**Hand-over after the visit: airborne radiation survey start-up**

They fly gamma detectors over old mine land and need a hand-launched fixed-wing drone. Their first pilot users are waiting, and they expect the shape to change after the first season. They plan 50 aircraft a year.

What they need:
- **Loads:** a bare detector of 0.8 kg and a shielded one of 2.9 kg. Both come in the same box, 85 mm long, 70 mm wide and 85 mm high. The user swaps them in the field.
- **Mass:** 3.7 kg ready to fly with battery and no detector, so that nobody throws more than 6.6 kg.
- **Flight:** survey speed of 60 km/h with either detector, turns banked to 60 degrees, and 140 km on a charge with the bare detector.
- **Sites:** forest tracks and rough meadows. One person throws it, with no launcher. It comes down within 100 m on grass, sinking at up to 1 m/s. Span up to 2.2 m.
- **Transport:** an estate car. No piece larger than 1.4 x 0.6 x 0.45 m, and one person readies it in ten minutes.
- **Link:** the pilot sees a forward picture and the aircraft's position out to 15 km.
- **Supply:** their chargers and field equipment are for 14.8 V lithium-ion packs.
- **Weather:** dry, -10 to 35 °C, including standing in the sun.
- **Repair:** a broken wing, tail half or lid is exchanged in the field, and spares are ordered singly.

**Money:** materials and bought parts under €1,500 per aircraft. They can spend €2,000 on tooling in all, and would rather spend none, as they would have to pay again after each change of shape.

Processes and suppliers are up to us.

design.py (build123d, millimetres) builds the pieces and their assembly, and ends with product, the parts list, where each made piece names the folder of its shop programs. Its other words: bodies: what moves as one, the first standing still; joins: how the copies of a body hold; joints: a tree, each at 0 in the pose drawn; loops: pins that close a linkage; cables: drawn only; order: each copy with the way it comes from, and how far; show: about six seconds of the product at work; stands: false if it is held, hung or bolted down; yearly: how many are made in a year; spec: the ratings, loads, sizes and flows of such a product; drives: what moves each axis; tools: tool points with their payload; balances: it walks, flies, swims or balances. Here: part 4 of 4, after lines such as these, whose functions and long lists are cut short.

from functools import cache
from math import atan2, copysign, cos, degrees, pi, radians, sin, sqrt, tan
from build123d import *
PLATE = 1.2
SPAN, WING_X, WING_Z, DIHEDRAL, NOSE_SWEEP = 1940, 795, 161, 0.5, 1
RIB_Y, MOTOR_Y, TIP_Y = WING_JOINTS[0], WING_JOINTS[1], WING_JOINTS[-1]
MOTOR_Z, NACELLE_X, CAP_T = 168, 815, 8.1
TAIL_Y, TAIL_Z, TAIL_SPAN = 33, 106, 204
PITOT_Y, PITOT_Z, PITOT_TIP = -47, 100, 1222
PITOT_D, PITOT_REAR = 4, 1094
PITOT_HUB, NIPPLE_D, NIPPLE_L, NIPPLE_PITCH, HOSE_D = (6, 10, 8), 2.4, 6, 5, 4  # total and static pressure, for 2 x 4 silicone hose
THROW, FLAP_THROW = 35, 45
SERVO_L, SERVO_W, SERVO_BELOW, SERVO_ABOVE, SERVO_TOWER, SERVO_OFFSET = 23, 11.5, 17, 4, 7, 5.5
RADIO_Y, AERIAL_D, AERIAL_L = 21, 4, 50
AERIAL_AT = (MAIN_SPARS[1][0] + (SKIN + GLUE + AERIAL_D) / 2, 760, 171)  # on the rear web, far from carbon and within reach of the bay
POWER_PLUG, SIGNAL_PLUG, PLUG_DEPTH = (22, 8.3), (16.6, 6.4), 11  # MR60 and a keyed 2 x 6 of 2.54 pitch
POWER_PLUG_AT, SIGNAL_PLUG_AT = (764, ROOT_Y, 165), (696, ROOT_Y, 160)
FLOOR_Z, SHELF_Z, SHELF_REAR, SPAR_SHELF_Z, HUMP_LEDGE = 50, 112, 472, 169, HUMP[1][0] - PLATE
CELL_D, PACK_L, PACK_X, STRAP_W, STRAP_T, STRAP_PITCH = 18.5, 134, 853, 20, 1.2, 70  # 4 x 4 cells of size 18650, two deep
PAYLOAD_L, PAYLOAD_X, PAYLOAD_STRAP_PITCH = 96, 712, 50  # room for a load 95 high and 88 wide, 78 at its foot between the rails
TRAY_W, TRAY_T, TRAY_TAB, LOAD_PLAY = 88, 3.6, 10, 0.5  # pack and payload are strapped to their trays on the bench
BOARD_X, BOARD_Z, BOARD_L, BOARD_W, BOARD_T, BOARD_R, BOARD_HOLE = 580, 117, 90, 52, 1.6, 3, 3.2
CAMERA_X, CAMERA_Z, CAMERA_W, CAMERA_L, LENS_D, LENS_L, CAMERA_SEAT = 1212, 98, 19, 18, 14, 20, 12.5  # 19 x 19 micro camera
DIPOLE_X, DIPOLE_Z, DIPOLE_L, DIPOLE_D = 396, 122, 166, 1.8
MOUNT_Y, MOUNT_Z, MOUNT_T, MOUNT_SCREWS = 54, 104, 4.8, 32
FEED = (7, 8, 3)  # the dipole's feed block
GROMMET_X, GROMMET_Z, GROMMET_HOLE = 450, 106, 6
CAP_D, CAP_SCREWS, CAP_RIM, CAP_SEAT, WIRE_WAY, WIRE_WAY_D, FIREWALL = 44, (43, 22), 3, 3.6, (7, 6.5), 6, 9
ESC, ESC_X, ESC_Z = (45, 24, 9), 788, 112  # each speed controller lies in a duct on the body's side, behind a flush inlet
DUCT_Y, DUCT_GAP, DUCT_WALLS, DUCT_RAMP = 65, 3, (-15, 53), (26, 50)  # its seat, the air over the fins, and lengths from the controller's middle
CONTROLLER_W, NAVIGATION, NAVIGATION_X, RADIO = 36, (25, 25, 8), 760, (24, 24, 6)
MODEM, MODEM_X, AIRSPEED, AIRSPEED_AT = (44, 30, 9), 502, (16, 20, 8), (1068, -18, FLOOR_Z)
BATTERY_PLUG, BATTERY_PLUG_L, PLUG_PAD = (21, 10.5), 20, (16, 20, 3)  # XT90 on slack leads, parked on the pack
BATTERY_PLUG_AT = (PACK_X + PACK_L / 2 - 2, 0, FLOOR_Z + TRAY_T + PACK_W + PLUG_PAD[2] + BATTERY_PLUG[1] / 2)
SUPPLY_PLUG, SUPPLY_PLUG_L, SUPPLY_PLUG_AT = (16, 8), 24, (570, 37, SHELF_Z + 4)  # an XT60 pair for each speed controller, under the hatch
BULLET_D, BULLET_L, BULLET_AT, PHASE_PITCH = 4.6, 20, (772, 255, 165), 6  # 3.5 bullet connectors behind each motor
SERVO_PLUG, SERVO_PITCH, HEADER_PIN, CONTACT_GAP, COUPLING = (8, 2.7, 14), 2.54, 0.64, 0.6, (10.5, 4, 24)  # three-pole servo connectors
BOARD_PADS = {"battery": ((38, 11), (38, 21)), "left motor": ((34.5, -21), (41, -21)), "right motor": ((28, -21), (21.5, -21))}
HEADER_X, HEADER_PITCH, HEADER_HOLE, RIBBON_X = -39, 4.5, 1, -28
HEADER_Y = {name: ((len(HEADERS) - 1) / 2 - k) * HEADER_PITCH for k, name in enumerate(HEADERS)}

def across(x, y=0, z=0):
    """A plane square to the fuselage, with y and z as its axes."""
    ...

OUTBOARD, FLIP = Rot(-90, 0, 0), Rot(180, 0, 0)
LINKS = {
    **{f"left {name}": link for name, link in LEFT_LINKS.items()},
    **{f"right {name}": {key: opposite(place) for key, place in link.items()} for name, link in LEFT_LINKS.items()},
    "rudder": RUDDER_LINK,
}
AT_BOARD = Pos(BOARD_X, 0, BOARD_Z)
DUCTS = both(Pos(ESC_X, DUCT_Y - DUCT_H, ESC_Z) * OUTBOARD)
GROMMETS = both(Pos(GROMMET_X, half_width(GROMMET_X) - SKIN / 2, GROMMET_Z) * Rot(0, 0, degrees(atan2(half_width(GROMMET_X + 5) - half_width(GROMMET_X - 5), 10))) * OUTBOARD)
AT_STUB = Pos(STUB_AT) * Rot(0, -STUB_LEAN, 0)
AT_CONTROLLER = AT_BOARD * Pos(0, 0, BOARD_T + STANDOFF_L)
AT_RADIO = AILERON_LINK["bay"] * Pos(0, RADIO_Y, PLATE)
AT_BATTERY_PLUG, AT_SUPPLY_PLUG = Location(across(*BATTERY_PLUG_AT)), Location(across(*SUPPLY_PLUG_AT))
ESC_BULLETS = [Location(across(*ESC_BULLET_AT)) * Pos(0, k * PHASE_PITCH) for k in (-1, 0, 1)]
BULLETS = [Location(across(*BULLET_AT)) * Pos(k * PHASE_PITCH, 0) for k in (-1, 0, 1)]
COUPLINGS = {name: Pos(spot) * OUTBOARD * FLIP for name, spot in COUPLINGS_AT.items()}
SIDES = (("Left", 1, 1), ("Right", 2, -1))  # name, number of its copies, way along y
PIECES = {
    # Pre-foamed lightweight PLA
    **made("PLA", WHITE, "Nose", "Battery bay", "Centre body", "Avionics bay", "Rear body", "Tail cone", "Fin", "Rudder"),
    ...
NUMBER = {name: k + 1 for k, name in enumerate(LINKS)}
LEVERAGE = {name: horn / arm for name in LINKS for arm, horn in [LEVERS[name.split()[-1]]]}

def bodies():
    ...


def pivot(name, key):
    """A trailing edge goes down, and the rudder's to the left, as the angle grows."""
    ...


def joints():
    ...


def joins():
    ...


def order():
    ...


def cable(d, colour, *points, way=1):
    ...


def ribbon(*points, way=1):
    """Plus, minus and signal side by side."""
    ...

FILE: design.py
def cables():
    def off(place, x, y, z, out):
        return [(place * Pos(x, y, z + rise)).position for rise in (0, out)]

    def header(name):
        return off(AT_BOARD, HEADER_X, abs(HEADER_Y[name]), BOARD_T + SERVO_PITCH + SERVO_PLUG[2], 3)

    def servo(name):
        return off(LINKS[name]["servo"], 0, 0, -SERVO_BELOW, -4)[::-1]

    def controller(x, y):
        z, (u, v) = AT_CONTROLLER.position.Z + 3.6, (copysign(5, x), 0) if abs(x) > abs(y) else (0, copysign(5, y))
        return [(BOARD_X + x, y, z), (BOARD_X + x + u, y + v, z)]

    def root(plug_at, step, side):
        x, y, z = plug_at
        return [(x + step, y + side * (PLUG_DEPTH + out), z) for out in (0, 8)]

    def duct(x, across_duct):
        return (DUCTS[0] * Pos(x, across_duct, PLATE + ESC[2] / 2)).position

    def u_turn(x, y, z, side, end):
        return [(x + side, y, z), (x, y + end, z), (x - side, y, z)]

    def radio(x):
        return [(AT_RADIO * Pos(x, RADIO[1] / 2 + out, 4)).position for out in (0, 4)]

    edge, pack_front, (plug_x, _, plug_z) = CONTROLLER_W / 2, PACK_X + PACK_L / 2, BATTERY_PLUG_AT
    esc_end, (supply_x, supply_y, supply_z) = ESC[0] / 2, SUPPLY_PLUG_AT
    modem_rear, modem_z = MODEM_X - MODEM[0] / 2, SHELF_Z + 5
    # Service loops in the wing, by which a cover comes 60 clear with all its leads on: each servo's extension, then its own lead
    loops = {
        "left flap": ([(689, 350, 174), (688, 410, 174), (688, 436, 174), *u_turn(695, 446, 173, -7, 7), (702, 436, 172)], [(689, 364, 166), (689, 336, 167), *u_turn(696, 326, 168, -7, -7), (702, 340, 170)]),
        "left aileron": ([(696, 350, 178), (696, 460, 178), (691, 660, 178), (686, 710, 177), (684, 764, 177), *u_turn(691, 774, 177, -7, 7), (698, 762, 177)],
                         [(693, 688, 170), (689, 660, 170), *u_turn(696, 650, 170, -7, -7), (702, 664, 172)]),
    }
    found = []
    for pole, (colour, step) in enumerate((("red", 5), ("black", -5))):
        socket_end, plug_end = (off(AT_BATTERY_PLUG, step, 0, end * BATTERY_PLUG_L, end * 10) for end in (-1, 1))
        found += [
            cable(4.4, colour, (pack_front, step, plug_z - 34), (plug_x + 55, step, plug_z - 34), (plug_x + 72, step, plug_z - 17), (plug_x + 55, step, plug_z), *plug_end[::-1]),
            cable(4.4, colour, *socket_end, (866 + step, 26, plug_z), (866 + step, 48, 112), (862 + step, 51, 88), (835, 53, 64 - step / 2), (770, 53, 64 - step / 2), (705, 52, 84 - step / 2), (672, 50, 134 + step),
                  (645, 28 - step, 142), (626, 17 - step, 140), *off(AT_BOARD, *BOARD_PADS["battery"][pole], BOARD_T, 7)[::-1]),
        ]
        for side, _, way in SIDES:
            (x, y), lane = BOARD_PADS[f"{side.lower()} motor"][pole], supply_y + 0.7 * step
            over = [(BOARD_X + x, -8, 140), (BOARD_X + x - 4, 20, 140)] if way > 0 else [(BOARD_X + x - 7, -27, 138)]
            found += [
                cable(3.4, colour, duct(-esc_end, step), duct(-esc_end - 6, step), (700, 55, 118 - step / 2), (650, lane + 8, supply_z + 1), *off(AT_SUPPLY_PLUG, 0.7 * step, 0, SUPPLY_PLUG_L, 12)[::-1], way=way),
                cable(3.4, colour, *off(AT_BOARD, x, y, BOARD_T, 8), *over, *[(supply_x + u, way * lane, supply_z + v) for u, v in ((12, 25), (-8, 25), (-20, 12.5), (-8, 0), (0, 0))]),
            ]
    for side, n, way in SIDES:
        for k, colour in ((-1, "red"), (0, "yellow"), (1, "black")):
            y, z = MOTOR_Y - WIRE_WAY[0] + 1.4 * sin(k * 2 * pi / 3), MOTOR_Z - WIRE_WAY[1] + 1.4 * cos(k * 2 * pi / 3)
            step = PHASE_PITCH * k
            found += [
                cable(3, colour, *[duct(x, step) for x in (esc_end, DUCT_WALLS[1], DUCT_WALLS[1] + 8)], (867 + step, 55, 130), *off(ESC_BULLETS[k + 1], 0, 0, BULLET_L, 4)[::-1], way=way),
                cable(3, colour, *off(ESC_BULLETS[k + 1], 0, 0, 0, -8), (785 - step, 55, 160 + k), *root(POWER_PLUG_AT, -step, -1)[::-1], way=way),
                cable(3, colour, *root(POWER_PLUG_AT, -step, 1), (755 - 4 * k, 150, 166), (779 - 4 * k, 188, 166), (753 - 4 * k, 228, 166), (755 - 4 * k, 246 + 5 * k, 165), *off(BULLETS[k + 1], 0, 0, 0, -5)[::-1], way=way),
                cable(2.3, colour, *off(BULLETS[k + 1], 0, 0, BULLET_L, 1), (NACELLE_X - FIREWALL, y, z), (NACELLE_X, y, z), (NACELLE_X + CAP_T + 7, y, z), way=way),
            ]
        for name, step in (("left flap", -5), ("left aileron", 0)):
            found += [
                cable(1.8, "orange", *header(name), (546, HEADER_Y[name] + 4, 146), (560, 28 - step, 149), (650, 34 - step, 152), (688 + step, 56, 156), *root(SIGNAL_PLUG_AT, step, -1)[::-1], way=way),
                cable(1.8, "orange", *root(SIGNAL_PLUG_AT, step, 1), *loops[name][0], *off(COUPLINGS[name], 0, 0, 0, -4)[::-1], way=way),
                cable(1.8, "orange", *servo(name)[::-1], *loops[name][1], *off(COUPLINGS[name], 0, 0, COUPLING[2], 4)[::-1], way=way),
            ]
        feed_y, entry_y = MOUNT_Y + FEED[2] / 2, GROMMETS[0].position.Y
        found += [
            *ribbon(*controller(5, edge), (605, 31, 145), (650, 29, 152), (693, 54, 155), *root(SIGNAL_PLUG_AT, 5, -1)[::-1], way=way),
            *ribbon(*root(SIGNAL_PLUG_AT, 5, 1), (703, 350, 177), (704, 460, 177), (704, 680, 177), (705, 735, 176), (728, 770, 172), (732, 820, 172), (724, 828, 172), (716, 820, 172), (714, 795, 171), *radio(6)[::-1], way=way),
            cable(1.4, "black", *radio(-6), (693, 800, 171), (691, 842, 172), (679, 854, 172), (668, 842, 172), *off(Pos(AERIAL_AT) * OUTBOARD, 0, 0, AERIAL_L, 5)[::-1], way=way),
            cable(1.8, "white", *header("left motor"), (556, 16, 150), (630, 34, 148), (680, 54, 128), duct(-esc_end - 6, -9), duct(-esc_end, -9), way=way),
            cable(1.8, "orange", *header("left elevator"), (528, 5, 146), (460, 5, 130), (230, 5, TAIL_Z), (146, 4, TAIL_Z), *servo("left elevator"), way=way),
            cable(1.4, "grey", (modem_rear, 10, modem_z), (modem_rear - 10, 10, modem_z), (GROMMET_X + 2, 32, GROMMET_Z + 2), (GROMMET_X, entry_y - 5, GROMMET_Z), (GROMMET_X, entry_y + 2, GROMMET_Z),
                  (GROMMET_X - 8, entry_y + 8, GROMMET_Z + 3), (DIPOLE_X + 16, feed_y, DIPOLE_Z), (DIPOLE_X + FEED[0] / 2, feed_y, DIPOLE_Z), way=way),
        ]
    air_x, air_y, air_z = AIRSPEED_AT[0], AIRSPEED_AT[1], FLOOR_Z + 5
    return found + [
        cable(1.8, "orange", *header("rudder"), (528, 0, 146), (460, 0, 130), (230, 0, 122), (145, 0, 127), *servo("rudder")),
        cable(1.2, "grey", *off(AT_BOARD, RIBBON_X, 0, BOARD_T, 10), *controller(-edge, 0)[::-1]),
        cable(1.6, "grey", *controller(-edge, 7), (549, 7, 138), (537, 7, 139), (531, 4, 131), (531, 2, 123), (modem_rear + MODEM[0] + 2, 2, modem_z), (modem_rear + MODEM[0], 2, modem_z)),
        cable(1.6, "grey", *controller(edge, 2), (640, 1, 152), (700, 0, 153), (745, 0, 155), (NAVIGATION_X, 0, 185), (NAVIGATION_X, 0, HUMP_LEDGE - NAVIGATION[2])),
        cable(1.6, "yellow", *controller(edge, -1), (635, -20, 146), (662, -50, 130), (720, -53, 75), (790, -53, 60), (900, -53, 60), (1000, -51, 64), (1050, -46, 72), (1110, -22, 82), (1185, 0, CAMERA_Z), (CAMERA_X - CAMERA_L / 2, 0, CAMERA_Z)),
        cable(1.6, "grey", *controller(edge, -4), (635, -23, 144), (662, -50, 126), (720, -53, 71), (790, -53, 56), (900, -53, 56), (1000, -50, 59), (1036, -46, 61), (air_x - 18, air_y - 7, air_z), (air_x - 12, air_y, air_z), (air_x - AIRSPEED[0] / 2, air_y, air_z)),
        # Silicone hoses for total and static pressure
        *[cable(HOSE_D, "white", *off(Pos(AIRSPEED_AT), 3, rise, AIRSPEED[2], 5), (1060 - rise, -29 + rise, 82), (1060 - rise, -41, 95 + rise),
                *off(Location(across(PITOT_REAR, PITOT_Y, PITOT_Z)), 0, rise, -PITOT_HUB[2] - NIPPLE_L, -6)[::-1]) for rise in (NIPPLE_PITCH / 2, -NIPPLE_PITCH / 2)],
        cable(1.4, "black", (modem_rear, 0, modem_z), (modem_rear - 4, 0, modem_z), (466, -10, 130), (500, -10, 155), (575, -4, 160), (588, 0, 170), *off(AT_STUB, 0, 0, -8, -4)[::-1]),
    ]


def flight(turns, roll=0, pitch=0, yaw=0, flaps=0):
    angles = {"left aileron": roll, "right aileron": -roll, "left elevator": pitch, "right elevator": pitch, "rudder": yaw, "left flap": flaps, "right flap": flaps}
    return {"move": {"left propeller": 360 * turns, "right propeller": 360 * turns, **angles}, "seconds": 1, "steady": True}


product = {
    "name": "Hand-launched twin-motor fixed-wing drone, 1940 span",
    "yearly": 50,
    "pieces": PIECES,
    "bodies": bodies(),
    "joins": joins(),
    "joints": joints(),
    "loops": [{"between": [f"{name} pushrod", name], **pivot(name, "rod")} for name in LINKS],
    # Speeds are those without load, and a servo's two torques are its stall torques at 4.8 and 6 V through the least leverage of its linkage
    "drives": [
        *[{"joint": f"{side.lower()} propeller", "by": [f"Motor stator-{n}", f"Motor bell-{n}"], "rated": 0.3, "peak": 0.48, "speed": 62000} for side, n, _ in SIDES],
        *[{"joint": name, "by": [f"Servo-{n}", f"Servo arm-{n}"], "rated": round(0.16 * LEVERAGE[name], 2), "peak": round(0.2 * LEVERAGE[name], 2), "speed": round(545 / LEVERAGE[name])} for name, n in NUMBER.items()],
    ],
    "tools": [{"on": "Payload tray-1", "at": [PAYLOAD_X, 0, FLOOR_Z + TRAY_T], "payload_kg": 2.9}],
    "balances": True,  # it flies
    "stands": False,  # it is thrown by hand, and after landing lies on its skid, the taped sole under the pack and one wing tip
    # 14.8 V, 70 A peak: pack, XT90, the power board's shunt, then a 40 A fuse, a red and a black wire and an XT60 to each speed controller.
    #   A charged pack could drive 35 to 41 A a side at rest, so the flight controller caps the throttle at 56 A on the shunt: 28 A and 18 N of thrust a side.
    #   Each motor: three phase wires from its 35 A controller, through bullet connectors, the MR60 at the wing root and bullet connectors in the nacelle.
    #   It has no encoder or mechanical brake: its controller stops the propeller electrically before touchdown, and the ground turns a low blade aside.
    #   At launch the flight controller holds both motors until a set time after it feels the throw.
    # 6 V, 2 x 3 A: two regulators on the power board behind a 7 A fuse, one for the four wing servos and one for the three in the tail.
    #   Each servo: an orange three-core lead from its header, in the wings through the 2 x 6 root plug. White leads carry the throttle signals.
    # 5 V, 2 A: a third regulator, by the ribbon to the flight controller, and from its sockets by three cores to receiver and video transmitter,
    #   by grey four-core leads to data modem, navigation module and airspeed sensor, and by the yellow one to the camera.
    #   The video transmitter stays at 25 mW until the motors are armed.
    # The pack has no cut-out of its own, which would take the controls away in flight: the flight controller watches its voltage
    #   and current and turns for home, and the speed controllers stop the motors at 3 V a cell.
    # There is no stop button: a switch on the transmitter disarms the motors, and pulling the XT90 cuts everything.
    "cables": cables(),
    "order": order(),
    "show": [flight(1), flight(3, pitch=-25), flight(6, roll=THROW, pitch=-10, yaw=-THROW), flight(9, roll=-THROW, pitch=-10, yaw=THROW), flight(11, pitch=20, flaps=FLAP_THROW), flight(12)],
    "spec": {"size": [None, SPAN, None], "grams": 3700, "volts": 14.8},
}
